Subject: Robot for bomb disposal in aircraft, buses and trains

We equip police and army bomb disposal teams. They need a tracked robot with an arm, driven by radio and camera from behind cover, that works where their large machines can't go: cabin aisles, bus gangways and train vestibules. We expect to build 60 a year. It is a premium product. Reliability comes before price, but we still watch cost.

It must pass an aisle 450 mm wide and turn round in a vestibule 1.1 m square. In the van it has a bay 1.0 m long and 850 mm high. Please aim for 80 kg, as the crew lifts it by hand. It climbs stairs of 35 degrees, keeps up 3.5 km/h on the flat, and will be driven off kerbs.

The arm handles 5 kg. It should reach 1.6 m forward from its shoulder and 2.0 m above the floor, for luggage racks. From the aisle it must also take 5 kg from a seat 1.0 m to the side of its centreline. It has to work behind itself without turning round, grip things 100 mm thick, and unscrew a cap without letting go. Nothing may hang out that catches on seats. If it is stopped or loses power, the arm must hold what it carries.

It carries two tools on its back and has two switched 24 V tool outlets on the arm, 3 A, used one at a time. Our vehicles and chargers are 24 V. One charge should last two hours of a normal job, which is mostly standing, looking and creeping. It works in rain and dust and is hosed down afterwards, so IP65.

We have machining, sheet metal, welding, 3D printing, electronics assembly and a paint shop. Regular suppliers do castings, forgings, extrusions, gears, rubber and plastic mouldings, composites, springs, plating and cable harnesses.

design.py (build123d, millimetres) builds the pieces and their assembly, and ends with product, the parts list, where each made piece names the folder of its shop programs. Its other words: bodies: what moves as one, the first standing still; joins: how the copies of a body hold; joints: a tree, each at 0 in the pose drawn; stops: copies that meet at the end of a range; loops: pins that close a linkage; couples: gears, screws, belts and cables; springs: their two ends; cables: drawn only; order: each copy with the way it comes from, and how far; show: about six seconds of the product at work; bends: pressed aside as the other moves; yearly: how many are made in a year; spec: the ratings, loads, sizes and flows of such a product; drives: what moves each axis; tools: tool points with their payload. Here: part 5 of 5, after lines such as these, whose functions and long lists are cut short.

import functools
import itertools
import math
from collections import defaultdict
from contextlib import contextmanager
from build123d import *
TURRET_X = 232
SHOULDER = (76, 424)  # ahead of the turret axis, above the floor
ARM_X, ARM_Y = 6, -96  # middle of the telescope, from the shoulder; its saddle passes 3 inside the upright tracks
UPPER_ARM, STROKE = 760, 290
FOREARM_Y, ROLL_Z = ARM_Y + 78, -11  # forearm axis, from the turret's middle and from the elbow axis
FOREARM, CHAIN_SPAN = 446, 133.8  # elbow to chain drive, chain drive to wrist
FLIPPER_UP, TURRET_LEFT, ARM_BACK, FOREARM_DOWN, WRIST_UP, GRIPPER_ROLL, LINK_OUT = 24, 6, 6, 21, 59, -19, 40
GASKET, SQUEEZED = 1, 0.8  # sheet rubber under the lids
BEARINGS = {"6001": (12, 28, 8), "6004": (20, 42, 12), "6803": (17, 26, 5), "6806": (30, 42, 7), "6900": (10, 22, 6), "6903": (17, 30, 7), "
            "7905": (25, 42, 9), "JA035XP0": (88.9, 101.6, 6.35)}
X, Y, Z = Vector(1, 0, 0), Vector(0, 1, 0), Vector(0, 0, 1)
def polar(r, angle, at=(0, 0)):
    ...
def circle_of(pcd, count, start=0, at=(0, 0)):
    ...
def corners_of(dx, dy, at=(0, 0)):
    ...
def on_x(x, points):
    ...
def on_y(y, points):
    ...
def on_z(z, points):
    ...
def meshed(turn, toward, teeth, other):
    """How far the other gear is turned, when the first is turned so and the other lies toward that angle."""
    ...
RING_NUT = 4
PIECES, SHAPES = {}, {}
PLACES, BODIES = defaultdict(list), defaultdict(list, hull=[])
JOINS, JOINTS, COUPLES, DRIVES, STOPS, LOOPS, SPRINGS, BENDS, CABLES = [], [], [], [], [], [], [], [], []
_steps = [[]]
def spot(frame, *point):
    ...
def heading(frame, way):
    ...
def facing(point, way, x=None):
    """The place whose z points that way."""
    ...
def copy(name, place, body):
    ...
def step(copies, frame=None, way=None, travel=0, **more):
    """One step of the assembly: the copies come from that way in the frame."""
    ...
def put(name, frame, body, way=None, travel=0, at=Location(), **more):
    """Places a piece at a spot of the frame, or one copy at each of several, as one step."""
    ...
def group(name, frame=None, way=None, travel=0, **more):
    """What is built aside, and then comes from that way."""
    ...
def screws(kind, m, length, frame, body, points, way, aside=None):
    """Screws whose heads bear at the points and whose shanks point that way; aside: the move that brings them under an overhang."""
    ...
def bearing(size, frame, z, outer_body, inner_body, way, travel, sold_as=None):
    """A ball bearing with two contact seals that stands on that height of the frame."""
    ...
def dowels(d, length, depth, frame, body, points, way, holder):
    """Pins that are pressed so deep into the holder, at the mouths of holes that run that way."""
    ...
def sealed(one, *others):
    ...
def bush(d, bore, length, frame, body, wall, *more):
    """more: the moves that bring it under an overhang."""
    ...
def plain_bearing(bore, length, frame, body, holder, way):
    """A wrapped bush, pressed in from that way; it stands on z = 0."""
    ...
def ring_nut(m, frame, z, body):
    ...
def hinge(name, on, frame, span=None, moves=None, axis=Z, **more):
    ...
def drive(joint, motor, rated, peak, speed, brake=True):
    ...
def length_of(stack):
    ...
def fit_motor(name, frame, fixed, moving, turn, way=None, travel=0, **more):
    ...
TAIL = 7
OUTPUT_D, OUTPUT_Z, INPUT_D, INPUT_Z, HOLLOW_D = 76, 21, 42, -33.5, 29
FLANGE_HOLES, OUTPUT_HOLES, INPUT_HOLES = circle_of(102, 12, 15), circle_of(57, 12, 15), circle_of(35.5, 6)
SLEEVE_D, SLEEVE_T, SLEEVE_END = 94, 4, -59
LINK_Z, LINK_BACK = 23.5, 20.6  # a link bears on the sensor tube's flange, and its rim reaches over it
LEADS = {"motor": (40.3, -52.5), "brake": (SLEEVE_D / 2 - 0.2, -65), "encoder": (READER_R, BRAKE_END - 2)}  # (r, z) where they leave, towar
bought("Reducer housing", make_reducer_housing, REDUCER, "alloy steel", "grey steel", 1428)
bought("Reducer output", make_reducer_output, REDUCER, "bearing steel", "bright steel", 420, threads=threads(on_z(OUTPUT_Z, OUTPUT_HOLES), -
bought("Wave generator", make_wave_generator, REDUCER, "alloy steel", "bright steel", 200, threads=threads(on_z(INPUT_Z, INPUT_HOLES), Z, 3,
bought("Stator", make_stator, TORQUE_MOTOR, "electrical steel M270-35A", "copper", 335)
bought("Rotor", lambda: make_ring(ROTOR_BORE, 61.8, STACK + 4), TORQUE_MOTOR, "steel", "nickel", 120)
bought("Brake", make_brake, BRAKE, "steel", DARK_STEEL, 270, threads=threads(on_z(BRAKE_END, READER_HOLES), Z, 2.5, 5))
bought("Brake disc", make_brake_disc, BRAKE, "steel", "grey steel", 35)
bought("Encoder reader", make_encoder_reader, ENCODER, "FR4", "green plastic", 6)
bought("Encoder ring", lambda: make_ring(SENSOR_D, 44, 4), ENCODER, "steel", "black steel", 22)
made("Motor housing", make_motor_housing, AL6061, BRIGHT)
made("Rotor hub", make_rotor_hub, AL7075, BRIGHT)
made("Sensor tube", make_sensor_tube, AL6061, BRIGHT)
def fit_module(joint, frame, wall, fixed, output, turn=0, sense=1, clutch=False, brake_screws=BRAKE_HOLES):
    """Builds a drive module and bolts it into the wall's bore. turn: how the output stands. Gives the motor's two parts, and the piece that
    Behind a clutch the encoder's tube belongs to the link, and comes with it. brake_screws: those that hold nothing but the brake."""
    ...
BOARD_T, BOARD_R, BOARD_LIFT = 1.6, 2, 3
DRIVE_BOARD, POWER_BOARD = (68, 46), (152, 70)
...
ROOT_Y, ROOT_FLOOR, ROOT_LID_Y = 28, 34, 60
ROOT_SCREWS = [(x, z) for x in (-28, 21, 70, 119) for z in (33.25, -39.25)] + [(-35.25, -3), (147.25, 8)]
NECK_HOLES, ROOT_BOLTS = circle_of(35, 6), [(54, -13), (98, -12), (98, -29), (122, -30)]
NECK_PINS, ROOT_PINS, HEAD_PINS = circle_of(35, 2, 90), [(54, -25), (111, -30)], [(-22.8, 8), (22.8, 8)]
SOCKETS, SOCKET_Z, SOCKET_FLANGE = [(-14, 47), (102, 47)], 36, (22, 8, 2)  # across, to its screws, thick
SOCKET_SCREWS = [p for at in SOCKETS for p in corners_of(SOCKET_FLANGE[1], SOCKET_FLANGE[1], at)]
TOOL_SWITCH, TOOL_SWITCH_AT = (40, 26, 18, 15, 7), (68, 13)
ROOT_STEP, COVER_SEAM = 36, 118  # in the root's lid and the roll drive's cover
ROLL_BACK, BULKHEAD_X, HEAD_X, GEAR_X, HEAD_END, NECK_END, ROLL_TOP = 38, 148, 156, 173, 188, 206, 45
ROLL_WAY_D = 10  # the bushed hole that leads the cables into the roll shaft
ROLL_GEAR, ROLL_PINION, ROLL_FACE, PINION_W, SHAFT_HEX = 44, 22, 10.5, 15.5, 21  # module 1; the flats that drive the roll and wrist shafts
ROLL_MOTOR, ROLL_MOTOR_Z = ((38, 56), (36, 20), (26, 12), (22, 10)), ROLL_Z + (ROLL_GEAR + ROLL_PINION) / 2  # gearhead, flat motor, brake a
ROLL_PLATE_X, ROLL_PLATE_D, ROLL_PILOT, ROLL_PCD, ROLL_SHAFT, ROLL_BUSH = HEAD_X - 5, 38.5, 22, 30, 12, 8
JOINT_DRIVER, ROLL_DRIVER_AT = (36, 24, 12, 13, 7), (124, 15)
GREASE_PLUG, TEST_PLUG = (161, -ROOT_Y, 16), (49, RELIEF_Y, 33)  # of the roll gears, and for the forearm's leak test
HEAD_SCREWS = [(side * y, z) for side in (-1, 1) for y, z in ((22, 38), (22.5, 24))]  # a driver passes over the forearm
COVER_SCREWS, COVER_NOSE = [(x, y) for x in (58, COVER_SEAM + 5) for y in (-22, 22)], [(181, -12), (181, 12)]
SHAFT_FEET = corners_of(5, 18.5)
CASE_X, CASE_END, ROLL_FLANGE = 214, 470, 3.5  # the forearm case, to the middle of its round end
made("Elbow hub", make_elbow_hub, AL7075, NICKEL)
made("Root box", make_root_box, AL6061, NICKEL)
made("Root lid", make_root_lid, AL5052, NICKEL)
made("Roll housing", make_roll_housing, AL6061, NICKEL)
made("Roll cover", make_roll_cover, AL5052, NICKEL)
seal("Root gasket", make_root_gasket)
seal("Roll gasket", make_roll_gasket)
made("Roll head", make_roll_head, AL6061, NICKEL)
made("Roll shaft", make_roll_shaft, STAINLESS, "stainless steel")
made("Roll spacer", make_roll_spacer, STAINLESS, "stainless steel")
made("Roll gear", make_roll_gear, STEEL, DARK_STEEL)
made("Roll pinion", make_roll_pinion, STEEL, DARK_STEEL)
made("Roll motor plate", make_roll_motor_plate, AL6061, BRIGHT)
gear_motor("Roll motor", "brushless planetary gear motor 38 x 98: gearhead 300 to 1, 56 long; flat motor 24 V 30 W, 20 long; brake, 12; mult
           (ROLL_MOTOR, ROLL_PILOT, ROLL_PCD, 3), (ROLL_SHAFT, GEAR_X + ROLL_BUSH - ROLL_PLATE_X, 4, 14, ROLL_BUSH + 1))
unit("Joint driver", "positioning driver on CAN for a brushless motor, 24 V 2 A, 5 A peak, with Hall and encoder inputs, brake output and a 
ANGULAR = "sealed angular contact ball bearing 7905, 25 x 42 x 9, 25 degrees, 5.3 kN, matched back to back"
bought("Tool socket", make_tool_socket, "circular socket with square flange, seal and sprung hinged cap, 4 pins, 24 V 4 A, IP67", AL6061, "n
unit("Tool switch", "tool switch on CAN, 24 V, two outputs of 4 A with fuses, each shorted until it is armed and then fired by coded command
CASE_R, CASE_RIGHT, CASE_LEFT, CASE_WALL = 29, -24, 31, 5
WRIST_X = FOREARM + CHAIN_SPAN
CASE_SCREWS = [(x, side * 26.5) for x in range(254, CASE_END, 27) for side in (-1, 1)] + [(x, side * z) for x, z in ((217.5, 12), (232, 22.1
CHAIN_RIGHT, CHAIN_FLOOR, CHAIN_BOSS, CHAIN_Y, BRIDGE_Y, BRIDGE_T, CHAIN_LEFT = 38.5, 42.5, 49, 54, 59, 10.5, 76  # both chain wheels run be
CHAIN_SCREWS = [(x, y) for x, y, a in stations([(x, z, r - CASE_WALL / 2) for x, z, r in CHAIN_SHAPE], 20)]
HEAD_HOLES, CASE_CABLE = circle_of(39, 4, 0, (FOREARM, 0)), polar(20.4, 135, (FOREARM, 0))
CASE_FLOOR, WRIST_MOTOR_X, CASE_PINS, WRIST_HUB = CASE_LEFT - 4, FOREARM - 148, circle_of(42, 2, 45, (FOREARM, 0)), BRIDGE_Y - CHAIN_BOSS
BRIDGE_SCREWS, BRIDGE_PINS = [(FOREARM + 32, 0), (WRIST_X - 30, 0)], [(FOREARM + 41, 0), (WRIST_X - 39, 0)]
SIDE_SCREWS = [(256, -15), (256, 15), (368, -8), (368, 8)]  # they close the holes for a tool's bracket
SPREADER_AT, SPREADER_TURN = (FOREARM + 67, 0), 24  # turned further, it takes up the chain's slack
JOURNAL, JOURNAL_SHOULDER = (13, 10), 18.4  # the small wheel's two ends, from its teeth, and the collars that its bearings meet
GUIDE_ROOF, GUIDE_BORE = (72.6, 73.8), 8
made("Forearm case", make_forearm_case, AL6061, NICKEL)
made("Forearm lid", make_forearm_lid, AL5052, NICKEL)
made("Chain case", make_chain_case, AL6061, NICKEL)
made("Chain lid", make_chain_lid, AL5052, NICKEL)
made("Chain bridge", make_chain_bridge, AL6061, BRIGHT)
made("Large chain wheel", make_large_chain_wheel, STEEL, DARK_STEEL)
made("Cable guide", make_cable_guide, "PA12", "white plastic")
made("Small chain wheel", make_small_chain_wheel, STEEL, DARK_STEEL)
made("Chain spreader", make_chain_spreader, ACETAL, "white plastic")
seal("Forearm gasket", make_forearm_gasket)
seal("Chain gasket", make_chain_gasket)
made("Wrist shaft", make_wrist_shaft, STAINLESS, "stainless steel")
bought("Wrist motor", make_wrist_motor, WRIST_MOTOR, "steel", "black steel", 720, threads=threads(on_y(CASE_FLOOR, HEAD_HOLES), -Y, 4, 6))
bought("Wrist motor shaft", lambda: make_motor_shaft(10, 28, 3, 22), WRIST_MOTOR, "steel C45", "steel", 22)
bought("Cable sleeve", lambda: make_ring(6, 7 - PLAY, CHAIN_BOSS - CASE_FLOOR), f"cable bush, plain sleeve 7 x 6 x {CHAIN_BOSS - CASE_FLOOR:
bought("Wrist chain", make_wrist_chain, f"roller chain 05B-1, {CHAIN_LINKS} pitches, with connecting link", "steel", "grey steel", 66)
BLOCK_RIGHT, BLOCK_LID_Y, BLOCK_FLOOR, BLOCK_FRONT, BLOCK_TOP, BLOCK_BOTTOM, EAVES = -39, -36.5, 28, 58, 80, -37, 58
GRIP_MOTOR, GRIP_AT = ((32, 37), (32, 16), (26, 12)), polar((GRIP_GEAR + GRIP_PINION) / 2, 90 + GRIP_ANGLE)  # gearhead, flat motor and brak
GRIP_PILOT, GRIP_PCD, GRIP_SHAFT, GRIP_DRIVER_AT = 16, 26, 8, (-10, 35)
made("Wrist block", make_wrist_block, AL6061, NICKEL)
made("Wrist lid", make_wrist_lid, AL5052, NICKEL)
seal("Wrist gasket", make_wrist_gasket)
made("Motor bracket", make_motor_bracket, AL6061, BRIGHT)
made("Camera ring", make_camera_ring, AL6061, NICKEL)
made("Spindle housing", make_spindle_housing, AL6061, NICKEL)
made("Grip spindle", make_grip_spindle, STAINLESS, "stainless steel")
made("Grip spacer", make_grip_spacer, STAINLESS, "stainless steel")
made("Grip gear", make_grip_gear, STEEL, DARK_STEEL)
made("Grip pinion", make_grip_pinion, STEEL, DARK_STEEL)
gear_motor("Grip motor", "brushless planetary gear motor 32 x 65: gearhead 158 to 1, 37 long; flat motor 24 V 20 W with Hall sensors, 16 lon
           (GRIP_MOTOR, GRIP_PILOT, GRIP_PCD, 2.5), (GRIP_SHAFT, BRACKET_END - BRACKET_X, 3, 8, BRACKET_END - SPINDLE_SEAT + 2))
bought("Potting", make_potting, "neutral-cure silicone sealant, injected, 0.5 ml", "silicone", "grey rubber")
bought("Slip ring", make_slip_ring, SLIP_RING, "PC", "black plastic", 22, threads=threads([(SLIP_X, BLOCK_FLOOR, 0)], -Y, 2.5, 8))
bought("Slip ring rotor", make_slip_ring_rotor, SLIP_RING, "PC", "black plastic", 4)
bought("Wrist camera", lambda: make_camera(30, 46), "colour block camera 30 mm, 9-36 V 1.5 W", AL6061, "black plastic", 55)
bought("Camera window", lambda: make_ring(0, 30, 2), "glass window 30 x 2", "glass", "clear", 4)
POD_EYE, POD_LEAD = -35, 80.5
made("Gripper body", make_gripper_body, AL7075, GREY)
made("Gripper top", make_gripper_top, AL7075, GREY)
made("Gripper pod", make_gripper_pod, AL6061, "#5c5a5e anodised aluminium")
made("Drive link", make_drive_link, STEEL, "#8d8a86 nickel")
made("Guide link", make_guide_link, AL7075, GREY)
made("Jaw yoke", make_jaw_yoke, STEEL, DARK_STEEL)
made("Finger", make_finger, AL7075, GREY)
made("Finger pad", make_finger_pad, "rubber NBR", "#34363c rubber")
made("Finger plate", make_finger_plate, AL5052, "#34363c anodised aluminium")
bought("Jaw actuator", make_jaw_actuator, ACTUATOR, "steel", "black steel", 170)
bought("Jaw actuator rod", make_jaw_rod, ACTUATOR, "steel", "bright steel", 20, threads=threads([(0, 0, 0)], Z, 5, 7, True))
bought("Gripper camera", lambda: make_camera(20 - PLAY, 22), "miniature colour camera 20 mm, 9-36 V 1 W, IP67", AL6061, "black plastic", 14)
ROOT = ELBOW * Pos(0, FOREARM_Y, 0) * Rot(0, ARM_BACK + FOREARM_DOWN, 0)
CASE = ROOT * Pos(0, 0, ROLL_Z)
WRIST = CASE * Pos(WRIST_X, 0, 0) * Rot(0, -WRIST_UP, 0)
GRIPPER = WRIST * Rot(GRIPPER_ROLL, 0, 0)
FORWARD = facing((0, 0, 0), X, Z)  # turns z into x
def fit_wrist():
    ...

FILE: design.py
def fit_forearm(case):
    shaft, small = WRIST * facing((0, CHAIN_BOSS, 0), -Y, X), CASE * facing((FOREARM, CHAIN_Y, 0), Y, X)
    motor = copy("Wrist motor", CASE, "forearm roll"), copy("Wrist motor shaft", small * Pos(0, 0, JOURNAL[1] - 28), "wrist pinion")
    step(motor, CASE, -Y, 100)
    put("Forearm gasket", CASE, "forearm roll", -Y, 5)
    put("Forearm lid", CASE, "forearm roll", -Y, 10)
    screws("button", 2.5, 8, CASE, "forearm roll", on_y(CASE_RIGHT - SQUEEZED - 2, CASE_SCREWS), Y)
    screws("button", 3, 6, CASE, "forearm roll", on_y(CASE_LEFT, SIDE_SCREWS), -Y)
    with group("chain case", CASE, Y, 40):
        side = put("Chain case", CASE, "forearm roll")
        sealed(case, side)
        dowels(4, 12, 8, CASE, "forearm roll", on_y(CASE_LEFT, CASE_PINS), Y, side)
        dowels(4, 16, 8, CASE, "forearm roll", on_y(BRIDGE_Y, BRIDGE_PINS), -Y, side)
        rings = bearing("6905", shaft, 0, "forearm roll", "wrist", -Z, 36)
        bearing("6803", small, -WRIST_HUB / 2 - BEARINGS["6803"][2], "forearm roll", "wrist pinion", Z, 32)
    screws("cap", 4, 20, CASE, "forearm roll", on_y(CHAIN_FLOOR, HEAD_HOLES), -Y)
    JOINS.append([put("Cable sleeve", CASE * facing(on_y(CASE_FLOOR, [CASE_CABLE])[0], Y), "forearm roll", Z, 50), side, "glue"])
    with group("wrist", CASE, -Y, 110):
        fit_wrist()
    large = put("Large chain wheel", shaft, "wrist", -Z, 28, Pos(0, 0, -WRIST_HUB / 2))
    wheel = put("Small chain wheel", small, "wrist pinion", Z, 36)
    chain = copy("Wrist chain", CASE * facing((0, CHAIN_Y, 0), -Y, X), "forearm roll")
    step([chain], in_place="wound")
    boss = CASE * facing(on_y(CHAIN_BOSS, [SPREADER_AT])[0], Y, X)
    put("Chain spreader", boss, "forearm roll", Z, 28, Rot(0, 0, SPREADER_TURN))
    screws("button", 5, 14, boss, "forearm roll", [(0, 0, 8)], -Z)
    with group("chain bridge", CASE, Y, 20):
        bridge = put("Chain bridge", CASE, "forearm roll")
        bearing("6904", shaft, -WRIST_HUB - BEARINGS["6904"][2], "forearm roll", "wrist", Z, 12)
        bearing("6803", small, WRIST_HUB / 2, "forearm roll", "wrist pinion", -Z, 8)
    screws("cap", 5, 16, CASE, "forearm roll", on_y(BRIDGE_Y + BRIDGE_T - 5, BRIDGE_SCREWS), -Y)
    ring_nut(20, shaft, -WRIST_HUB - BEARINGS["6904"][2] - RING_NUT, "wrist")
    guide = put("Cable guide", CASE * facing((WRIST_X, 0, 0), Y), "forearm roll", Z, 50)
    put("Chain gasket", CASE, "forearm roll", Y, 5)
    put("Chain lid", CASE, "forearm roll", Y, 10)
    screws("button", 2.5, 8, CASE, "forearm roll", on_y(CHAIN_LEFT + SQUEEZED + 2, CHAIN_SCREWS), -Y)
    JOINS.extend([[wheel, motor[1], "glue"], [large, "Wrist shaft-1", "glue"], [rings[0], side, "glue"], [guide, bridge, "glue"]])
    hinge("wrist", "forearm roll", shaft, [-120 - WRIST_UP, 95 - WRIST_UP])
    hinge("wrist pinion", "forearm roll", small)
    COUPLES.append({"follows": "wrist pinion", "drive": "wrist", "between": [wheel, large], "belt": chain})
    drive("wrist", motor, 25, 40, 45)  # 5 kg asks 11 N m, an eighth of what breaks the chain

def fit_elbow():
    hub, axis = ROOT * facing((0, ELBOW_Y + SLEEVE_T - FOREARM_Y, 0), Y, -X), CASE * FORWARD
    shaft, motor_at, turn = axis * Pos(0, 0, GEAR_X), (ROLL_MOTOR_Z - ROLL_Z, 0), meshed(0, 0, ROLL_GEAR, ROLL_PINION)
    wall = put("Elbow housing", ELBOW, "telescope")
    sealed(wall, "Inner tube-1")
    JOINS.append([put("Coil guide", ARM, "telescope", -Z, 25, Pos(*MAST_AT, GUIDE_Z[0])), wall, "glue"])
    bend, tube = fit_module("elbow", ELBOW_DRIVE, wall, "telescope", "elbow", ARM_BACK + FOREARM_DOWN)
    fit_boards("Drive board", DRIVE_BOARD, ELBOW * facing((0, ELBOW_FLOOR, 0), -Y, X), "telescope", [ELBOW_BOARD], 80)
    put("Elbow gasket", ELBOW, "telescope", -Y, 5)
    put("Elbow lid", ELBOW, "telescope", -Y, 10)
    screws("button", 2.5, 8, ELBOW, "telescope", on_y(ELBOW_LID_Y - SQUEEZED - 2.5, ELBOW_SCREWS), Y)
    with group("elbow hub", hub, Z, 10):
        neck = put("Elbow hub", hub, "elbow")
        dowels(5, 16, 11.5, ROOT, "elbow", on_y(ROOT_Y + 1.5, NECK_PINS), -Y, neck)
    screws("cap", 4, 12, hub, "elbow", on_z(LINK_Z + 4, OUTPUT_HOLES), -Z)
    with group("forearm", ROOT, Y, 80):
        housing = put("Roll housing", ROOT, "elbow")
        dowels(4, 12, 6, ROOT, "elbow", on_x(HEAD_X, HEAD_PINS), -X, housing)
        bush(ROLL_WAY_D, ROLL_WAY_D - 2, HEAD_X - BULKHEAD_X, ROOT * facing((BULKHEAD_X, 0, ROLL_Z), -X, Z), "elbow", housing, Y * 40)
        with group("roll motor", axis, Z, length_of(ROLL_MOTOR) + 10):
            plate = put("Roll motor plate", ROOT, "elbow")
            motor = fit_motor("Roll motor", axis * Pos(*motor_at, ROLL_PLATE_X), "elbow", "roll pinion", turn, -Z, 34)
            screws("sunk", 3, 10, axis, "elbow", on_z(HEAD_X, circle_of(ROLL_PCD, 4, 45, motor_at)), -Z)
            pinion = put("Roll pinion", axis, "roll pinion", Z, 26, Pos(*motor_at, GEAR_X - 0.5 - PINION_W) * Rot(0, 0, turn))
        with group("roll head", axis, Z, 30):
            head = put("Roll head", ROOT, "elbow")
            plain_bearing(ROLL_SHAFT, ROLL_BUSH, axis * Pos(*motor_at, GEAR_X), "elbow", head, -Z)
            bearing("7905", shaft, 0, "elbow", "forearm roll", -Z, 28, ANGULAR)
            put("Roll spacer", shaft, "forearm roll", Z, 26, Pos(0, 0, BEARINGS["7905"][2]))
            bearing("7905", shaft, NECK_END - GEAR_X - BEARINGS["7905"][2], "elbow", "forearm roll", Z, 12, ANGULAR)
            with group("roll shaft", shaft, Z, 55):
                flange = put("Roll shaft", shaft, "forearm roll")
                case = put("Forearm case", CASE, "forearm roll", X, 10)
                screws("cap", 4, 10, axis, "forearm roll", on_z(CASE_X - ROLL_FLANGE, SHAFT_FEET), Z)
            gear = put("Roll gear", shaft, "forearm roll", -Z, 20, Pos(0, 0, -12))
            ring_nut(20, shaft, -12 - RING_NUT, "forearm roll")
        screws("cap", 4, 30, ROOT, "elbow", on_x(HEAD_END - 8, HEAD_SCREWS), -X)
        screws("button", 3, 8, ROOT, "elbow", [GREASE_PLUG], Y)
        screws("button", 3, 4, ROOT, "elbow", [TEST_PLUG], Y)
        put("Roll gasket", ROOT, "elbow", Z, 5)
        put("Roll cover", ROOT, "elbow", Z, 10)
        screws("button", 2.5, 6, ROOT, "elbow", on_z(ROLL_TOP + SQUEEZED + 2, COVER_SCREWS + COVER_NOSE), -Z)
        dowels(5, 16, 10, ROOT, "elbow", on_y(ROOT_Y, ROOT_PINS), -Y, housing)
        with group("root box", ROOT, Y, 10):
            box = put("Root box", ROOT, "elbow")
            bush(22, 18, 6, ROOT * facing((0, ROOT_FLOOR, 0), Y), "elbow", box, Z * 30)
            for name, size, at in (("Tool switch", TOOL_SWITCH, TOOL_SWITCH_AT), ("Joint driver", JOINT_DRIVER, ROLL_DRIVER_AT)):
                put(name, ROOT * facing(on_y(ROOT_FLOOR, [at])[0], Y, X), "elbow", Z, 30)
                screws("button", 3, 10, ROOT, "elbow", on_y(ROOT_Y, corners_of(*size[3:], at)), Y)
            put("Tool socket", ROOT, "elbow", Z, 10, [Pos(*at, SOCKET_Z) for at in SOCKETS])
            screws("button", 2.5, 6, ROOT, "elbow", on_z(SOCKET_Z + SOCKET_FLANGE[2], SOCKET_SCREWS), -Z)
        screws("cap", 5, 16, ROOT, "elbow", on_y(ROOT_FLOOR, ROOT_BOLTS), -Y)
        bush(20, 12, 4.9, axis * Pos(0, 0, CASE_X + 7), "forearm roll", case, Y * 55)
        fit_forearm(case)
    screws("cap", 5, 16, ROOT, "elbow", on_y(ROOT_FLOOR, NECK_HOLES), -Y)
    put("Root gasket", ROOT, "elbow", Y, 5)
    put("Root lid", ROOT, "elbow", Y, 10)
    screws("button", 2.5, 8, ROOT, "elbow", [(x, ROOT_LID_Y + SQUEEZED + (3 if x < ROOT_STEP else 2), z) for x, z in ROOT_SCREWS], -Y)
    sealed(neck, tube)
    sealed(box, housing, neck)
    sealed(housing, head)
    sealed(case, flange)
    JOINS.extend([[pinion, motor[1], "glue"], [gear, flange, "glue"], [plate, housing, "glue"]])
    bent = 90 + ARM_BACK + FOREARM_DOWN  # from stretched out
    hinge("elbow", "telescope", ELBOW_DRIVE * Pos(0, 0, OUTPUT_Z), [-160 - bent, 160 - bent])
    hinge("forearm roll", "elbow", axis * Pos(0, 0, NECK_END), [-170, 170])
    COUPLES.append({"follows": "roll pinion", "drive": "forearm roll", "ratio": -ROLL_GEAR / ROLL_PINION, "between": [pinion, gear]})
    drive("elbow", bend, 87, 176, 16.5)  # 5 kg on the level forearm asks 68 N m, and starting 5 more
    drive("forearm roll", motor, 25, 40, 45)


def fit_arm():
    fit_turret(fit_slewing_ring())
    with group("elbow", ARM, Z, INNER_TOP - GUIDE_Z[0] + 10):
        fit_elbow()
    for side in (-1, 1):
        screws("sunk", 3, 10, ARM, "telescope", on_x(ARM_X + side * INNER[0] / 2, SPIGOT_SCREWS), X * -side)


# ---------------------------------------------------------------- cables

# Leads end in latching plugs and are tied down beside each plug and bush; plugs and ties aren't drawn

BEND = 3.1  # diameters
LEAD_D = {"motor": 5, "brake": 2.5, "encoder": 2.5}
BOARD_TOP = BOARD_LIFT + BOARD_T
POWER_FACE = Pos(*POWER_AT, SHELF_Z + TRAY_T + BOARD_TOP)
# No jacket crosses shoulder, elbow, forearm roll or wrist: there the leads are loose single cores, finely stranded in thin ETFE. They are tied on each side
# with the joint in the middle of its range. A slack braid, tied at one end only, keeps them together; it isn't drawn
# A bundle: the diameter that its bends are sized for, and each core's diameter and place in it
ARM_CORES = 3, list(zip((1.6, 1.6, 1.6, 1.6, 1, 1, 1), circle_of(3.8, 7)))  # two of 0.75 mm2 a pole, HOLD and the CAN pair
LINK_CORES = 3, [(1, (u, v)) for u in (-1, 0, 1) for v in (-0.5, 0.5)]  # two of 0.25 mm2 a pole, and the CAN pair
WRIST_CORES = 1.5, LINK_CORES[1]  # they lie flat under the chain case's lid
COAX_CORES = 2, [(1, (u, 0)) for u in (-0.5, 0.5)]  # a micro coax for each camera


def rounded(d, runs):
    """runs: (body, frame, points ...); the cable goes from point to point, round each corner at its least radius."""
    corners = [(body, Vector(spot(frame, *p))) for body, frame, *points in runs for p in points]
    ways = [(b - a).normalized() for (_, a), (_, b) in zip(corners, corners[1:])]
    through = [(*corners[0], ways[0])]
    for (body, p), a, b in zip(corners[1:], ways, ways[1:]):
        leg = BEND * d * math.tan(math.radians(a.get_angle(b)) / 2)
        through += [(body, p - a * leg, a), (body, p + b * leg, b)] if leg > 0.5 else [(body, p, (a + b).normalized())]
    return through + [(*corners[-1], ways[-1])]


def route(d, runs):
    """Runs of corners, and between them a coil."""
    return [p for kind, row in itertools.groupby(runs, type) for p in (sum(row, []) if kind is list else rounded(d, list(row)))]


def lay(d, through, finish):
    CABLES.append({"d": d, "finish": finish, "through": [[body, [round(v, 2) for v in p], [round(v, 4) for v in way]] for body, p, way in through]})


def cable(d, *runs, finish="black rubber"):
    lay(d, route(d, runs), finish)


def cores(bundle, *runs):
    """Loose cores side by side along one route."""
    thick, places = bundle
    middle = route(thick, runs)
    ways = [way for _, _, way in middle]
    across = [ways[0].cross(X).normalized()]
    for a, b in zip(ways, ways[1:]):
        across.append(across[-1] - (a + b) * (across[-1].dot(b) / (1 + a.dot(b))))
    for d, (u, v) in places:
        lay(d, [(body, p + side * u + way.cross(side) * v, way) for (body, p, way), side in zip(middle, across)], "grey plastic")


def plugged(at, height):
    """The last two points of a cable that comes down on a plug."""
    return (*at, height), (*at, 0)


def module_leads(body, module, board, reach, heights, via=lambda k: ()):
    """Motor, brake and encoder of a drive module, to their plugs."""
    for k, (name, (r, z)) in enumerate(LEADS.items()):
        cable(LEAD_D[name], (body, module, (0, -r, z), (0, -reach[k], z)), (body, board, *via(k), *plugged(DRIVE_PLUGS[name], heights[k])))


def lay_hull_cables():
    deck, computer, top = FLOOR_Z + TRAY_T + BOARD_TOP, SHELF_Z + TRAY_T + COMPUTER[2], REAR_Z - 20
    boards = {at: Pos(*at, deck) * Rot(0, 0, 0 if at[0] > 0 else 180) for at in HULL_BOARDS}
    column = max(x for x, y in HULL_BOARDS)
    for outlet, (at, board) in zip(OUTLETS, boards.items()):
        cable(6, ("hull", POWER_FACE, (*outlet, -BOARD_T), (*outlet, -34)), ("hull", board, *plugged(DRIVE_PLUGS["bus"], 34)))
    for corner, (end, side) in CORNERS.items():
        module_leads("hull", swing_frame(corner), boards[end * column, side * 72], (72, 72, 52 if hand(corner) > 0 else 72), (45, 36, 30))  # the encoder's lead turns off short of the pinion's hub
        motor = corner_frame(corner, 180 - PLATE_TILT) * Pos(*MOTOR_AT, PLATE_Z - PLATE_T - length_of(TRACK_MOTOR) + 22) * Rot(0, 0, -40 if hand(corner) > 0 else -85)
        cable(6, ("hull", motor, (TRACK_MOTOR[-1][0] / 2, 0, 0), (55, 0, 0)), ("hull", boards[end * column, -side * 24], *plugged(DRIVE_PLUGS["motor"], 50)))
        for name, z, height in (("brake", -8, 42), ("encoder", -14, 36)):
            cable(LEAD_D[name], ("hull", motor, (TRACK_MOTOR[-1][0] / 2, 0, z), (55, 0, z)), ("hull", boards[end * column, -side * 24], *plugged(DRIVE_PLUGS[name], height)))
    (sx, sy), (cx, cy), (fx, fy), floor = SOCKET_AT, CONTACTOR_AT, FUSE_HOLDER_AT, BOX_Z + BOX_T
    socket, contactor, fuse, side = floor + SOCKET[2], floor + CONTACTOR[2], floor + FUSE_HOLDER[2], cy - CONTACTOR[1] / 2

    def down(x, y, high, low=228):
        """Through the bush in the box's floor, so far off its middle."""
        return [(LEAD_WAY[0] + x, LEAD_WAY[1] + y, z) for z in (high, low)]

    cable(6, ("hull", HERE, (BATTERY_X[1], sy, 314), (sx - 2, sy, 314), (sx - 2, sy, socket)))
    cable(5.5, ("hull", HERE, (sx + 10, sy + 2, socket), (sx + 10, sy + 2, contactor - 2), (sx + 10, side, contactor - 2)), finish="red rubber")
    cable(5.5, ("hull", HERE, (cx - 12, side, contactor - 10), *down(-4, -4, contactor - 10, 226)), ("hull", POWER_FACE, *plugged(POWER_PLUGS["plus"], 46)), finish="red rubber")
    cable(5.5, ("hull", HERE, (sx + 2, sy - SOCKET[1] / 2, socket - 4), *down(5, -3, socket - 4, 234)), ("hull", POWER_FACE, *plugged(POWER_PLUGS["minus"], 56)), finish="black rubber")
    cable(3.5, ("hull", HERE, (fx + 15, side, contactor - 6), (fx + 15, fy - 3, contactor - 6), (fx + 15, fy - 3, fuse)), finish="red rubber")
    cable(3.5, ("hull", HERE, (fx + 4, fy - 4, fuse), (fx + 4, fy - 4, fuse + 12), *down(6, 6, fuse + 12, 218)), ("hull", POWER_FACE, *plugged(POWER_PLUGS["battery"], 44)), finish="red rubber")
    cable(2.5, ("hull", HERE, (cx - 18, side, contactor - 16), *down(-8, 3, contactor - 16)), ("hull", POWER_FACE, *plugged(POWER_PLUGS["coil"], 54)))
    (rx, ry), radio = RADIO_AT, SHELF_Z + TRAY_T + RADIO[2]
    cable(3, ("hull", HERE, (*WHIP, RIM_Z - RIM_T), (*WHIP, 295), (54, WHIP[1], 295), (54, LEAD_WAY[1] - 8, 295), *down(1, -8, 295, 208), (rx, ry, 210), (rx, ry, radio)))
    cable(3, ("hull", HERE, (rx - 8, ry, radio), (rx - 8, ry, computer + 14), (24, 30, computer + 14), (24, 30, computer)))
    cable(4.5, ("hull", POWER_FACE, *plugged(POWER_PLUGS["computer"], 45)[::-1]), ("hull", HERE, (-16, 10, computer + 20), (-16, 10, computer)))
    tail = TAIL_X - BELLY_T + TAIL
    for name, plug in (("Stop button", "stop"), ("Main switch", "key"), ("Charge socket", "charge"), ("Drive camera", None)):
        y, z = TAIL_UNITS[name]
        end = ("hull", POWER_FACE, *plugged(POWER_PLUGS[plug], 62)) if plug else ("hull", HERE, (-48, 10, top), (-48, 10, computer))
        cable(4, ("hull", HERE, (tail, y, z), (tail + 20, y, z), (tail + 60, y, top), (-105, y, top)), end)
    cable(5, ("hull", HERE, (TAIL_X + CHOPPER[2], -30, CHOPPER_Z), (-290, -30, CHOPPER_Z), (-260, -30, top - 8), (-105, -30, top - 8)), ("hull", POWER_FACE, *plugged(POWER_PLUGS["chopper"], 36)))
    for k, (name, (y, z)) in enumerate(NOSE_UNITS.items()):
        end = ("hull", POWER_FACE, *plugged(POWER_PLUGS[name], 50)) if name in POWER_PLUGS else ("hull", HERE, (32, 10, z + 4), (32, 10, computer))
        cable(3, ("hull", HERE, (FRONT_X - TAIL, y, z), (284 - 4 * k, y, z), (250, 96 + 5 * k, z), (90, 96 + 5 * k, z + 4)), end)


# The five cables over the turret's slip ring: across, lane in the hull, place in the case's outlet and on the rotor
TRUNK = {"cameras": (2, 58, -13.5, (5.5, -3)), "video": (3.5, 64, -9.5, (2.5, -5)), "turret": (6, 72, -3.5, (-4, 2.5)), "shoulder": (6, 80, 3.5, (-3, -4)), "arm": (6, 88, 10.5, (3, 2))}
COMPUTER_TOP = SHELF_Z + TRAY_T + COMPUTER[2]


def to_the_slip_ring(name, source):
    """Along the hull's left side to the slip ring's case."""
    d, lane, x, _ = TRUNK[name]
    cable(d, source, ("hull", HERE, (90, lane, 222), (TURRET_X + x, lane, SLIP_OUTLET_Z), (TURRET_X + x, SLIP_OUTLET_Y, SLIP_OUTLET_Z)))


def up_the_driver(name, top):
    """From the slip ring's rotor to that height."""
    at = TRUNK[name][3]
    return "turret", TURRET, (*at, SLIP_SHAFT_Z[1]), (*at, top)


def from_the_slip_ring(name, top, *runs):
    cable(TRUNK[name][0], up_the_driver(name, top), *runs)


def through_the_shoulder(x, z, lane, y):
    """Along the shoulder's axis into the arm; y: where it comes onto that axis."""
    sx, sz = SHOULDER
    return ("turret", TURRET, (sx + x, y, sz + z), (sx + x, -25, sz + z)), ("shoulder", ARM, (x, -50, z), (*lane, z))


def coil(start, drop=0):
    """Round the telescope's mast, from that angle on and so much lower: (body, point, direction)."""
    (low, high), steps = COIL_Z, 4 * COIL_TURNS + 1
    points = [(*polar(COIL_R, start + 90 * k, MAST_AT), low - drop + (high - low) * k / steps) for k in range(steps + 1)]
    ways = [Vector(*polar(2 * math.pi * COIL_R, start + 90 * k + 90), (high - low) / COIL_TURNS).normalized() for k in range(steps + 1)]
    return [("shoulder" if k < steps / 2 else "telescope", Vector(spot(ARM, *p)), Vector(heading(ARM, way))) for k, (p, way) in enumerate(zip(points, ways))]


def lay_turret_cables():
    slew_board, shoulder_board = (turret_board(at, BULKHEAD_Y + BOARD_TOP) for at in TURRET_BOARDS)
    bus, (tx, tz) = DRIVE_PLUGS["bus"], TRUNK_WAY
    module_leads("turret", TURRET_DRIVE, slew_board, (90, 80, 72), (45, 36, 30))
    module_leads("turret", SHOULDER_DRIVE, shoulder_board, (72, 66, 72), (22, 26, 30))
    for name, board, off, rise, loop in (("turret", slew_board, -3.5, 13, (-86, -16, MOUTH + 16)), ("shoulder", shoulder_board, 3.5, 16, (-65, -4, MOUTH + 28))):
        to_the_slip_ring(name, ("hull", POWER_FACE, *plugged(POWER_PLUGS[name], 50)[::-1]))
        from_the_slip_ring(name, MOUTH + rise, ("turret", TURRET, loop, (tx + off, SPLIT_Y + 1, tz + 1), (tx + off, 92, tz + 1)), ("turret", board, *plugged(bus, 48)))
    x, z, face = JUNCTION_AT[0] + 4, JUNCTION_AT[1], RIGHT_Y + 3 + JUNCTION[2]
    to_the_slip_ring("video", ("hull", HERE, (48, 26, COMPUTER_TOP), (48, 26, 222)))
    from_the_slip_ring("video", z, ("turret", TURRET, (-10, -20, z), (x, -20, z), (x, face, z)))
    cable(2.5, ("turret", TURRET, (x, face, z + 35), (x, -15, z + 35), (AERIAL_WAY[0], -15, AERIAL_WAY[1]), (AERIAL_WAY[0], 60, AERIAL_WAY[1]), (AERIAL_LEAD[0], 60, AERIAL_LEAD[1]),
                (AERIAL_LEAD[0], AERIAL[1], AERIAL_LEAD[1]), (*AERIAL, AERIAL_Z - TAIL)))
    motor_end, lane, end = FOOT_TOP + length_of(LIFT_MOTOR), LANES[1], (LIFT_AT[0] - 2, LIFT_AT[1] - 2)
    cores(LINK_CORES, ("turret", shoulder_board, *plugged(DRIVE_PLUGS["link"], 22)[::-1]), ("turret", TURRET, (-25, 62, 472), (55, 58, 472), (SHOULDER[0] + 12, 55, SHOULDER[1] + 4), (SHOULDER[0] + 10, 28, SHOULDER[1] + 4)),
          *through_the_shoulder(-4, 4, lane, 4), ("shoulder", ARM, (*lane, motor_end + 14), (*end, motor_end + 14), (*end, motor_end)))


def lay_arm_cables():
    board = ELBOW * facing((ELBOW_BOARD[0], ELBOW_FLOOR - BOARD_TOP, ELBOW_BOARD[1]), -Y, X)
    (sx, sz), bus, back, (case_x, case_z) = SHOULDER, DRIVE_PLUGS["bus"], ELBOW_LID_Y + 3.5, CASE_CABLE
    under, over = INNER_TOP - UPPER_ARM, GUIDE_ROOF[1] + 1.4
    to_the_slip_ring("arm", ("hull", POWER_FACE, *plugged(POWER_PLUGS["arm"], 50)[::-1]))
    to_the_slip_ring("cameras", ("hull", HERE, (54, 18, COMPUTER_TOP), (54, 18, 222)))
    # The arm's cable and the cameras' are set as one twin coil, tighter than a cable is bent; it stretches from 230 to 520.
    jacket = "shoulder", ARM, (*LANES[0], JACKET_Z)
    cores(ARM_CORES, up_the_driver("arm", TIE_REST_Z + 3.5),
          ("turret", TURRET, (sx - 8, 3, TIE_REST_Z + 3.5), (sx + 31, 22, sz - 34)), *through_the_shoulder(2, -2, LANES[0], 19), jacket)
    cable(TRUNK["arm"][0], jacket, ("shoulder", ARM, (*LANES[0], COIL_Z[0] - 22)),
          coil(90), ("telescope", ELBOW, (-22, ARM_Y - 17, under - 30), (-22, ARM_Y - 17, ELBOW_BOARD[1])), ("telescope", board, (*bus, 0)))
    cores(COAX_CORES, up_the_driver("cameras", TIE_REST_Z + 1),
          ("turret", TURRET, (30, -3, TIE_REST_Z + 1), (42, -3, MOUTH + 4), (sx - 8, 8, MOUTH + 4), (sx + 20, 10, sz - 33)), *through_the_shoulder(-5, -4, LANES[2], 8), ("shoulder", ARM, (*LANES[2], COIL_Z[0] - 14)),
          coil(180, 3), ("telescope", ELBOW, (8, ARM_Y - 8, under - 30), (8, ARM_Y - 8, under + 10), (-6, ARM_Y - 28, under + 22), (-6, back, under + 50), (3, back, 3), (3, ARM_Y - 6, 3)),
          ("elbow", ROOT, (-3, 0, -4), (-3, 56, -4), (124, 56, -15), (124, 0, -15), (BULKHEAD_X - 8, 0, ROLL_Z - 2.2)),
          ("forearm roll", CASE, (CASE_X + 30, 0, -3), (280, 18, 20), (case_x - 12, 18, 20.5), (case_x - 1, 19, case_z + 2), (case_x - 1, over, case_z + 1.2), (WRIST_X + 1, over, 1.6), (WRIST_X + 1, 60, 1.6)),
          ("wrist", WRIST, (1.6, 30, 0), (1.6, 20, 0), (2, 12, 18), (2, 4, 45), (BLOCK_FRONT - 44, 0, 47)))
    cable(2, ("wrist", WRIST, (BLOCK_FRONT - 44, 5, 45), (-22, 8, 44), (-22, 8, 7.6)))
    cable(1, ("gripper roll", GRIPPER, (-14, 0, -8), (-14, 0, -12.65), (POD_LEAD, 0, -12.65), (POD_LEAD, 0, POD_EYE), (89, 0, POD_EYE)), finish="grey plastic")  # flat, 3.5 wide
    module_leads("telescope", ELBOW_DRIVE, board, (73, 70, 64), (14, 20, 20))
    (ux, uz), half, (dx, dz), (gx, gz), (_, wide, high, *_) = TOOL_SWITCH_AT, TOOL_SWITCH[0] / 2, ROLL_DRIVER_AT, GRIP_DRIVER_AT, JOINT_DRIVER
    back_end, (brake, _) = ROLL_PLATE_X - length_of(ROLL_MOTOR[:2]) - 6, ROLL_MOTOR[2]
    cores(LINK_CORES, ("telescope", board, *plugged(DRIVE_PLUGS["link"], -back + ELBOW_FLOOR - BOARD_TOP)[::-1]), ("telescope", ELBOW, (-2, back, 0), (-2, ARM_Y - 6, 0)),
          ("elbow", ROOT, (2, 0, 0), (2, 47, 0), (ux - half - 8, 47, uz - 6), (ux - half, 47, uz - 6)))
    for (x, y), side in zip(SOCKETS, (-1, 1)):
        cable(2.5, ("elbow", ROOT, (x, y, SOCKET_Z - TAIL), (x, y, uz + 7), (ux + side * half, y, uz + 7)))
    cable(4, ("elbow", ROOT, (ux + half, ROOT_FLOOR + 6, uz - 4), (dx - JOINT_DRIVER[0] / 2, ROOT_FLOOR + 6, uz - 4)))
    cable(3, ("elbow", ROOT, (dx - 9, ROOT_FLOOR + 6, dz - wide / 2), (dx - 9, ROOT_FLOOR + 6, -9), (dx - 9, 20, -9), (dx - 14, 18, 5), (back_end, 20, 5), (back_end, *polar(brake / 2, -40, (0, ROLL_MOTOR_Z)))))
    cores(LINK_CORES, ("elbow", ROOT, (dx + 6, ROOT_FLOOR + 6, dz - wide / 2), (dx + 6, ROOT_FLOOR + 6, ROLL_Z + 1), (dx + 6, 0, ROLL_Z + 1), (BULKHEAD_X, 0, ROLL_Z + 1)),
          ("forearm roll", CASE, (CASE_X + 30, 0, 1), (275, 4, 0), (WRIST_MOTOR_X, 4, 0)))
    # These go round the chain, are tied to the bridge at its front screw, and twist in the guide that lines the wrist shaft.
    cores(WRIST_CORES, ("forearm roll", CASE, (WRIST_MOTOR_X + 60, 14, 18.5), (WRIST_MOTOR_X + 66, 16, 21), (case_x - 8, 15, 20.5), (case_x, 19, case_z), (case_x + 0.5, over, case_z - 0.5), (WRIST_X, over, -1), (WRIST_X, 60, -1)),
          ("wrist", WRIST, (-1, 30, 0), (-1, 21, 0), (gx - 4, 21, 10), (gx - 4, 21, gz - wide / 2)))
    cable(2.5, ("wrist", WRIST, (gx - 6, BLOCK_FLOOR - high, gz - 6), (gx - 6, 5, gz - 6), (gx - 6, *polar(GRIP_MOTOR[1][0] / 2, 10, GRIP_AT))))
    cable(2, ("wrist", WRIST, (gx - 16, BLOCK_FLOOR - high, gz - 6), (gx - 16, 4, gz - 6), (gx - 16, 4, 10.3)))

# ---------------------------------------------------------------- the robot


def copies(name):
    shape = SHAPES[name]()
    return [shape.moved(place) for place in PLACES[name]]


fit_hull()
fit_arm()
for _corner in CORNERS:
    fit_flipper(_corner)
fit_box()
lay_hull_cables()
lay_turret_cables()
lay_arm_cables()

if __name__ == "__main__":
    assembly = Compound(children=[
        *copies("Reducer housing"),  # Reducer housing
        *copies("Reducer output"),  # Reducer output
        *copies("Wave generator"),  # Wave generator
        *copies("Stator"),  # Stator
        *copies("Rotor"),  # Rotor
        *copies("Brake"),  # Brake
        *copies("Brake disc"),  # Brake disc
        *copies("Encoder reader"),  # Encoder reader
        *copies("Encoder ring"),  # Encoder ring
        *copies("Motor housing"),  # Motor housing
        *copies("Rotor hub"),  # Rotor hub
        *copies("Sensor tube"),  # Sensor tube
        *copies("Drive board"),  # Drive board
        *copies("Power board"),  # Power board
        *copies("Drive board frame"),  # Drive board frame
        *copies("Power board frame"),  # Power board frame
        *copies("Track belt"),  # Track belt
        *copies("Track cord"),  # Track cord
        *copies("Track facing"),  # Track facing
        *copies("Clutch disc"),  # Clutch disc
        *copies("Clutch ring"),  # Clutch ring
        *copies("Flipper tube"),  # Flipper tube
        *copies("Clutch lining"),  # Clutch lining
        *copies("Disc springs"),  # Disc springs
        *copies("Tube seal"),  # Tube seal
        *copies("Wheel cap"),  # Wheel cap
        *copies("Wheel sleeve"),  # Wheel sleeve
        *copies("Sprocket"),  # Sprocket
        *copies("Inner wheel"),  # Inner wheel
        *copies("Hub arm"),  # Hub arm
        *copies("Slide cover"),  # Slide cover
        *copies("Flipper frame"),  # Flipper frame
        *copies("Slide rail"),  # Slide rail
        *copies("Guide shoe"),  # Guide shoe
        *copies("Frame knob"),  # Frame knob
        *copies("Wheel disc"),  # Wheel disc
        *copies("Wheel axle"),  # Wheel axle
        *copies("Track shaft"),  # Track shaft
        *copies("Track gear"),  # Track gear
        *copies("Track pinion"),  # Track pinion
        *copies("Motor plate"),  # Motor plate
        *copies("Pillar"),  # Pillar
        *copies("Tension spring"),  # Tension spring
        *copies("End washer"),  # End washer
        *copies("Track motor"),  # Track motor
        *copies("Track motor shaft"),  # Track motor shaft
        *copies("Right side plate"),  # Right side plate
        *copies("Left side plate"),  # Left side plate
        *copies("Belly"),  # Belly
        *copies("Nose"),  # Nose
        *copies("Front deck"),  # Front deck
        *copies("Deck beam"),  # Deck beam
        *copies("Rear deck"),  # Rear deck
        *copies("Drive tray"),  # Drive tray
        *copies("Control tray"),  # Control tray
        *copies("Deck box"),  # Deck box
        *copies("Box rim"),  # Box rim
        *copies("Box lid"),  # Box lid
        *copies("Box lid gasket"),  # Box lid gasket
        *copies("Box foot gasket"),  # Box foot gasket
        *copies("Holder base"),  # Holder base
        *copies("Tool fork"),  # Tool fork
        *copies("Ball plunger"),  # Ball plunger
        *copies("Lid stud"),  # Lid stud
        *copies("Latch block"),  # Latch block
        *copies("Battery"),  # Battery
        *copies("Rubber buffer"),  # Rubber buffer
        *copies("Foam block"),  # Foam block
        *copies("Foam stop"),  # Foam stop
        *copies("Foam strip"),  # Foam strip
        *copies("Washer M5"),  # Washer M5
        *copies("Computer"),  # Computer
        *copies("Radio"),  # Radio
        *copies("Brake chopper"),  # Brake chopper
        *copies("Contactor"),  # Contactor
        *copies("Battery socket"),  # Battery socket
        *copies("Fuse holder"),  # Fuse holder
        *copies("Lamp"),  # Lamp
        *copies("Drive camera"),  # Drive camera
        *copies("Stop button"),  # Stop button
        *copies("Main switch"),  # Main switch
        *copies("Charge socket"),  # Charge socket
        *copies("Vent plug"),  # Vent plug
        *copies("Whip aerial"),  # Whip aerial
        *copies("Pedestal"),  # Pedestal
        *copies("Slewing clamp"),  # Slewing clamp
        *copies("Turret drum"),  # Turret drum
        *copies("Turret base"),  # Turret base
        *copies("Turret body"),  # Turret body
        *copies("Turret frame"),  # Turret frame
        *copies("Turret cover"),  # Turret cover
        *copies("Turret lid"),  # Turret lid
        *copies("Aerial bracket"),  # Aerial bracket
        *copies("Service cover"),  # Service cover
        *copies("Turret gasket"),  # Turret gasket
        *copies("Service gasket"),  # Service gasket
        *copies("Bearing clamp"),  # Bearing clamp
        *copies("Shoulder gear"),  # Shoulder gear
        *copies("Shoulder pinion"),  # Shoulder pinion
        *copies("Pinion hub"),  # Pinion hub
        *copies("Slip ring driver"),  # Slip ring driver
        *copies("Turret slip ring"),  # Turret slip ring
        *copies("Turret slip ring rotor"),  # Turret slip ring rotor
        *copies("Compression limiter"),  # Compression limiter
        *copies("Needle bearing"),  # Needle bearing
        *copies("Slewing bearing outer ring"),  # Slewing bearing outer ring
        *copies("Slewing bearing inner ring"),  # Slewing bearing inner ring
        *copies("Shoulder bearing outer ring"),  # Shoulder bearing outer ring
        *copies("Shoulder bearing inner ring"),  # Shoulder bearing inner ring
        *copies("Video transmitter"),  # Video transmitter
        *copies("Rod aerial"),  # Rod aerial
        *copies("Arm saddle"),  # Arm saddle
        *copies("Outer tube"),  # Outer tube
        *copies("Collar"),  # Collar
        *copies("Wiper plate"),  # Wiper plate
        *copies("Wiper lip"),  # Wiper lip
        *copies("Inner tube"),  # Inner tube
        *copies("Slide pad"),  # Slide pad
        *copies("Arm foot"),  # Arm foot
        *copies("Foot cover"),  # Foot cover
        *copies("Telescope gear"),  # Telescope gear
        *copies("Nut carrier"),  # Nut carrier
        *copies("Cable mast"),  # Cable mast
        *copies("Coil guide"),  # Coil guide
        *copies("Screw spacer"),  # Screw spacer
        *copies("Ball screw"),  # Ball screw
        *copies("Ball nut"),  # Ball nut
        *copies("Tube vent"),  # Tube vent
        *copies("Stop washer"),  # Stop washer
        *copies("Telescope motor"),  # Telescope motor
        *copies("Telescope motor shaft"),  # Telescope motor shaft
        *copies("Elbow housing"),  # Elbow housing
        *copies("Elbow lid"),  # Elbow lid
        *copies("Elbow gasket"),  # Elbow gasket
        *copies("Elbow hub"),  # Elbow hub
        *copies("Root box"),  # Root box
        *copies("Root lid"),  # Root lid
        *copies("Roll housing"),  # Roll housing
        *copies("Roll cover"),  # Roll cover
        *copies("Root gasket"),  # Root gasket
        *copies("Roll gasket"),  # Roll gasket
        *copies("Roll head"),  # Roll head
        *copies("Roll shaft"),  # Roll shaft
        *copies("Roll spacer"),  # Roll spacer
        *copies("Roll gear"),  # Roll gear
        *copies("Roll pinion"),  # Roll pinion
        *copies("Roll motor plate"),  # Roll motor plate
        *copies("Roll motor"),  # Roll motor
        *copies("Roll motor shaft"),  # Roll motor shaft
        *copies("Joint driver"),  # Joint driver
        *copies("Tool socket"),  # Tool socket
        *copies("Tool switch"),  # Tool switch
        *copies("Forearm case"),  # Forearm case
        *copies("Forearm lid"),  # Forearm lid
        *copies("Chain case"),  # Chain case
        *copies("Chain lid"),  # Chain lid
        *copies("Chain bridge"),  # Chain bridge
        *copies("Large chain wheel"),  # Large chain wheel
        *copies("Cable guide"),  # Cable guide
        *copies("Small chain wheel"),  # Small chain wheel
        *copies("Chain spreader"),  # Chain spreader
        *copies("Forearm gasket"),  # Forearm gasket
        *copies("Chain gasket"),  # Chain gasket
        *copies("Wrist shaft"),  # Wrist shaft
        *copies("Wrist motor"),  # Wrist motor
        *copies("Wrist motor shaft"),  # Wrist motor shaft
        *copies("Cable sleeve"),  # Cable sleeve
        *copies("Wrist chain"),  # Wrist chain
        *copies("Wrist block"),  # Wrist block
        *copies("Wrist lid"),  # Wrist lid
        *copies("Wrist gasket"),  # Wrist gasket
        *copies("Motor bracket"),  # Motor bracket
        *copies("Camera ring"),  # Camera ring
        *copies("Spindle housing"),  # Spindle housing
        *copies("Grip spindle"),  # Grip spindle
        *copies("Grip spacer"),  # Grip spacer
        *copies("Grip gear"),  # Grip gear
        *copies("Grip pinion"),  # Grip pinion
        *copies("Grip motor"),  # Grip motor
        *copies("Grip motor shaft"),  # Grip motor shaft
        *copies("Potting"),  # Potting
        *copies("Slip ring"),  # Slip ring
        *copies("Slip ring rotor"),  # Slip ring rotor
        *copies("Wrist camera"),  # Wrist camera
        *copies("Camera window"),  # Camera window
        *copies("Gripper body"),  # Gripper body
        *copies("Gripper top"),  # Gripper top
        *copies("Gripper pod"),  # Gripper pod
        *copies("Drive link"),  # Drive link
        *copies("Guide link"),  # Guide link
        *copies("Jaw yoke"),  # Jaw yoke
        *copies("Finger"),  # Finger
        *copies("Finger pad"),  # Finger pad
        *copies("Finger plate"),  # Finger plate
        *copies("Jaw actuator"),  # Jaw actuator
        *copies("Jaw actuator rod"),  # Jaw actuator rod
        *copies("Gripper camera"),  # Gripper camera
        *copies("Cap screw M3x8"),  # Cap screw M3x8
        *copies("Cap screw M3x16"),  # Cap screw M3x16
        *copies("Cap screw M4x20"),  # Cap screw M4x20
        *copies("Button screw M6x20"),  # Button screw M6x20
        *copies("Dowel 5x16"),  # Dowel 5x16
        *copies("Bearing JA035XP0 outer ring"),  # Bearing JA035XP0 outer ring
        *copies("Bearing JA035XP0 inner ring"),  # Bearing JA035XP0 inner ring
        *copies("Cap screw M4x10"),  # Cap screw M4x10
        *copies("Cap screw M5x20"),  # Cap screw M5x20
        *copies("Button screw M2.5x8"),  # Button screw M2.5x8
        *copies("Bearing 6004 outer ring"),  # Bearing 6004 outer ring
        *copies("Bearing 6004 inner ring"),  # Bearing 6004 inner ring
        *copies("Sunk screw M5x16"),  # Sunk screw M5x16
        *copies("Cap screw M6x20"),  # Cap screw M6x20
        *copies("Bearing 6903 outer ring"),  # Bearing 6903 outer ring
        *copies("Bearing 6903 inner ring"),  # Bearing 6903 inner ring
        *copies("Cap screw M6x10"),  # Cap screw M6x10
        *copies("Button screw M6x16"),  # Button screw M6x16
        *copies("Button screw M3x8"),  # Button screw M3x8
        *copies("Button screw M4x10"),  # Button screw M4x10
        *copies("Button screw M4x14"),  # Button screw M4x14
        *copies("Button screw M4x16"),  # Button screw M4x16
        *copies("Sunk screw M4x12"),  # Sunk screw M4x12
        *copies("Cap screw M3x20"),  # Cap screw M3x20
        *copies("Sunk screw M3x16"),  # Sunk screw M3x16
        *copies("Cap screw M4x16"),  # Cap screw M4x16
        *copies("Button screw M5x14"),  # Button screw M5x14
        *copies("Dowel 6x20"),  # Dowel 6x20
        *copies("Button screw M3x6"),  # Button screw M3x6
        *copies("Button screw M6x8"),  # Button screw M6x8
        *copies("Button screw M6x6"),  # Button screw M6x6
        *copies("Cable bush 24"),  # Cable bush 24
        *copies("Sunk screw M2.5x6"),  # Sunk screw M2.5x6
        *copies("Bearing 6900 outer ring"),  # Bearing 6900 outer ring
        *copies("Bearing 6900 inner ring"),  # Bearing 6900 inner ring
        *copies("Sunk screw M3x10"),  # Sunk screw M3x10
        *copies("Key 3x8"),  # Key 3x8
        *copies("Ring nut M8"),  # Ring nut M8
        *copies("Cap screw M5x10"),  # Cap screw M5x10
        *copies("Sunk screw M3x8"),  # Sunk screw M3x8
        *copies("Button screw M3x12"),  # Button screw M3x12
        *copies("Button screw M3x10"),  # Button screw M3x10
        *copies("Cap screw M6x30"),  # Cap screw M6x30
        *copies("Cap screw M4x12"),  # Cap screw M4x12
        *copies("Cable bush 6"),  # Cable bush 6
        *copies("Cap screw M3x50"),  # Cap screw M3x50
        *copies("Dowel 4x12"),  # Dowel 4x12
        *copies("Cable bush 10"),  # Cable bush 10
        *copies("Plain bearing 12x8"),  # Plain bearing 12x8
        *copies("Bearing 7905 outer ring"),  # Bearing 7905 outer ring
        *copies("Bearing 7905 inner ring"),  # Bearing 7905 inner ring
        *copies("Ring nut M20"),  # Ring nut M20
        *copies("Cap screw M4x30"),  # Cap screw M4x30
        *copies("Button screw M3x4"),  # Button screw M3x4
        *copies("Button screw M2.5x6"),  # Button screw M2.5x6
        *copies("Cable bush 22"),  # Cable bush 22
        *copies("Cap screw M5x16"),  # Cap screw M5x16
        *copies("Cable bush 20"),  # Cable bush 20
        *copies("Dowel 4x16"),  # Dowel 4x16
        *copies("Bearing 6905 outer ring"),  # Bearing 6905 outer ring
        *copies("Bearing 6905 inner ring"),  # Bearing 6905 inner ring
        *copies("Bearing 6803 outer ring"),  # Bearing 6803 outer ring
        *copies("Bearing 6803 inner ring"),  # Bearing 6803 inner ring
        *copies("Plain bearing 8x4"),  # Plain bearing 8x4
        *copies("Cap screw M2.5x6"),  # Cap screw M2.5x6
        *copies("Button screw M2.5x10"),  # Button screw M2.5x10
        *copies("Bearing 6806 outer ring"),  # Bearing 6806 outer ring
        *copies("Bearing 6806 inner ring"),  # Bearing 6806 inner ring
        *copies("Ring nut M30"),  # Ring nut M30
        *copies("Cap screw M2.5x8"),  # Cap screw M2.5x8
        *copies("Cap screw M3x12"),  # Cap screw M3x12
        *copies("Sunk screw M3x12"),  # Sunk screw M3x12
        *copies("Dowel 5x18"),  # Dowel 5x18
        *copies("Dowel 5x28"),  # Dowel 5x28
        *copies("Cap screw M3x10"),  # Cap screw M3x10
        *copies("Dowel 5x35"),  # Dowel 5x35
        *copies("Bearing 6904 outer ring"),  # Bearing 6904 outer ring
        *copies("Bearing 6904 inner ring"),  # Bearing 6904 inner ring
        *copies("Cap screw M5x80"),  # Cap screw M5x80
        *copies("Bearing 6001 outer ring"),  # Bearing 6001 outer ring
        *copies("Bearing 6001 inner ring"),  # Bearing 6001 inner ring
        *copies("Sunk screw M5x14"),  # Sunk screw M5x14
        *copies("Button screw M5x12"),  # Button screw M5x12
        *copies("Cable bush 26"),  # Cable bush 26
        *copies("Button screw M4x6"),  # Button screw M4x6
        *copies("Cap screw M4x8"),  # Cap screw M4x8
        *copies("Cap screw M4x14"),  # Cap screw M4x14
        *copies("Button screw M6x12"),  # Button screw M6x12
    ])

FLIPPERS, TRACKS = [c + " flipper" for c in CORNERS], [c + " track" for c in CORNERS]
product = {
    "name": "Tracked bomb disposal robot with a seven-axis arm",
    "yearly": 60,
    "pieces": PIECES,
    "bodies": BODIES,
    "joins": JOINS,
    "joints": JOINTS,
    "stops": STOPS,
    "loops": LOOPS,
    "couples": COUPLES,
    "springs": SPRINGS,
    "bends": BENDS,
    "drives": DRIVES,
    "tools": [{"on": "Gripper body-1", "at": spot(GRIPPER, 190, 0, 0), "payload_kg": 5}],
    # Supply rails
    #   24 V pack: lithium-ion, 29.4 V when full, 13.2 Ah, 60 A and 120 A for 10 s, with its own protection; it plugs into the socket in the box; charged through the tail socket, 10 A fuse.
    #   24 V always live: from the contactor's battery stud through the 15 A fuse beside it, then a lead of 2 x 1 mm2 to the power board's charge and logic fuses.
    #   24 V logic: 10 A fuse and a high-side switch, on with the key; computer 15 W (which feeds radio, video transmitter and cameras, 20 W), two lamps of 5 W, contactor coil and HOLD.
    #   24 V drives: leads of 10 mm2 with ring lugs, through the contactor to two M5 studs of 85 A on the power board; the coil has a lead of its own, and runs through the stop button's first contact.
    #     Each drive board has its own fuse, and two contacts of 9 A and two cores of 0.75 mm2 a pole: 15 A for a track (11 A rated, 17 peak), the shoulder with the telescope (8.5 and 15) and the arm
    #     (12 and 18), 10 A for a flipper and the turret (6 and 12). The computer holds their sum to 60 A, and to 100 A for 10 s. The chopper on the tail, 20 A fuse, burns what braking lifts over 30.5 V.
    #   24 V HOLD, 3.7 A: from the logic rail, while both stop contacts are shut. It alone feeds the brakes of the eleven boards, and holds their timers' break inputs; so the stop drops
    #     the brakes and the bridges even while a motor generates. The computer reads HOLD and the drive rail, and won't start if either stays up.
    #   5 V 0.6 A and 3.3 V 0.25 A: made on each drive board, for Hall sensors, encoder, controller and CAN.
    # Turret slip ring: each of the three drive cables (turret, shoulder, arm) has a way of 20 A for its rail, one for its return, and three of 2 A for HOLD (0.33 A) and CAN.
    #   The video transmitter's supply (0.33 A) takes two more, its signal and the two cameras' coax a video pair each; one way is spare.
    # Loads (a drive board: three half bridges for 17 A on a DC link of 450 uF with a suppressor, two contacts of 9 A a phase,
    #     a brake switch of 1 A, Hall and encoder inputs, CAN, and a link outlet with a fuse of 6.3 A; one cable to a plug)
    #   4 track motors, 11 A, 17 A peak, with brake and encoder: the inner drive boards of the hull; leads for motor, brake and encoder.
    #   4 flipper drives, 6 A, 12 A peak: the outer drive boards of the hull; leads for motor with Hall sensors, brake (0.33 A) and encoder, which reads the arm behind its clutch.
    #   Turret and shoulder drives, the same: the two boards in the turret, each on its own cable. Telescope motor, 2.5 A, with its own driver: the shoulder board's link outlet.
    #   Elbow drive: the board in the elbow, on the arm cable (24 V, HOLD, CAN), which starts at the turret's slip ring, crosses the shoulder as loose cores and is coiled in the telescope.
    #   From that board's link outlet 24 V and CAN go in turn to the tool switch (and its two sockets), to the roll motor's driver in the root box, to the wrist motor, which carries its own,
    #     to the grip motor's driver in the wrist block, 1 to 2 A each, and over three slip ring ways a pole to the jaw actuator, 0.4 A. One lead from each driver serves motor, brake and sensors;
    #     the gripper's endless roll is counted from its motor's Hall sensors, and the count is stored while the brake holds.
    #   Wrist and gripper cameras: a twin micro coax from the computer's video switch, parted beyond the turret's slip ring, which carries their supply too; the second core goes on through the wrist's slip ring.
    #   Stop button and key switch: inputs of the power board; the operator stops the robot by radio. Drive cameras and the radio, whose aerial is the whip: the computer. There is no fan.
    # Every encoder keeps its count of turns without power. From them and its inclination sensor the computer keeps the centre of mass 50 inside the tracks, which stand only 400 wide:
    #   square to the side it allows 5 kg to 1,150 from the turret's axis, and the full reach only within 30 degrees of straight ahead or behind.
    "cables": CABLES,
    "order": _steps[0],
    "show": [
        {"move": {**{t: 240 for t in TRACKS}, **{f: 22 for f in FLIPPERS}, "turret": 10, "jaws": 8}, "seconds": 1.4},
        {"move": {"shoulder": 42, "elbow": 12, "telescope": 160, "wrist": -45, "gripper roll": 19, **{f: -5 for f in FLIPPERS}}, "seconds": 1.6},
        {"move": {"jaws": -12}, "seconds": 0.6},
        {"move": {"shoulder": 10, "elbow": -35, "turret": 45, "forearm roll": 70, "gripper roll": 200, "telescope": 60}, "seconds": 1.6},
        {"move": {**{j: 0 for j in ("turret", "shoulder", "telescope", "elbow", "forearm roll", "wrist", "jaws", *FLIPPERS, *TRACKS)}, "gripper roll": 360}, "seconds": 1.4},
    ],
    "spec": {"grams": 80000, "volts": 24, "ip": 65, "run_hours": 2,
             "loads": [{"on": "Gripper body-1", "newtons": 49, "way": [0, 0, -1], "at": spot(GRIPPER, 190, 0, 0)}]},
}
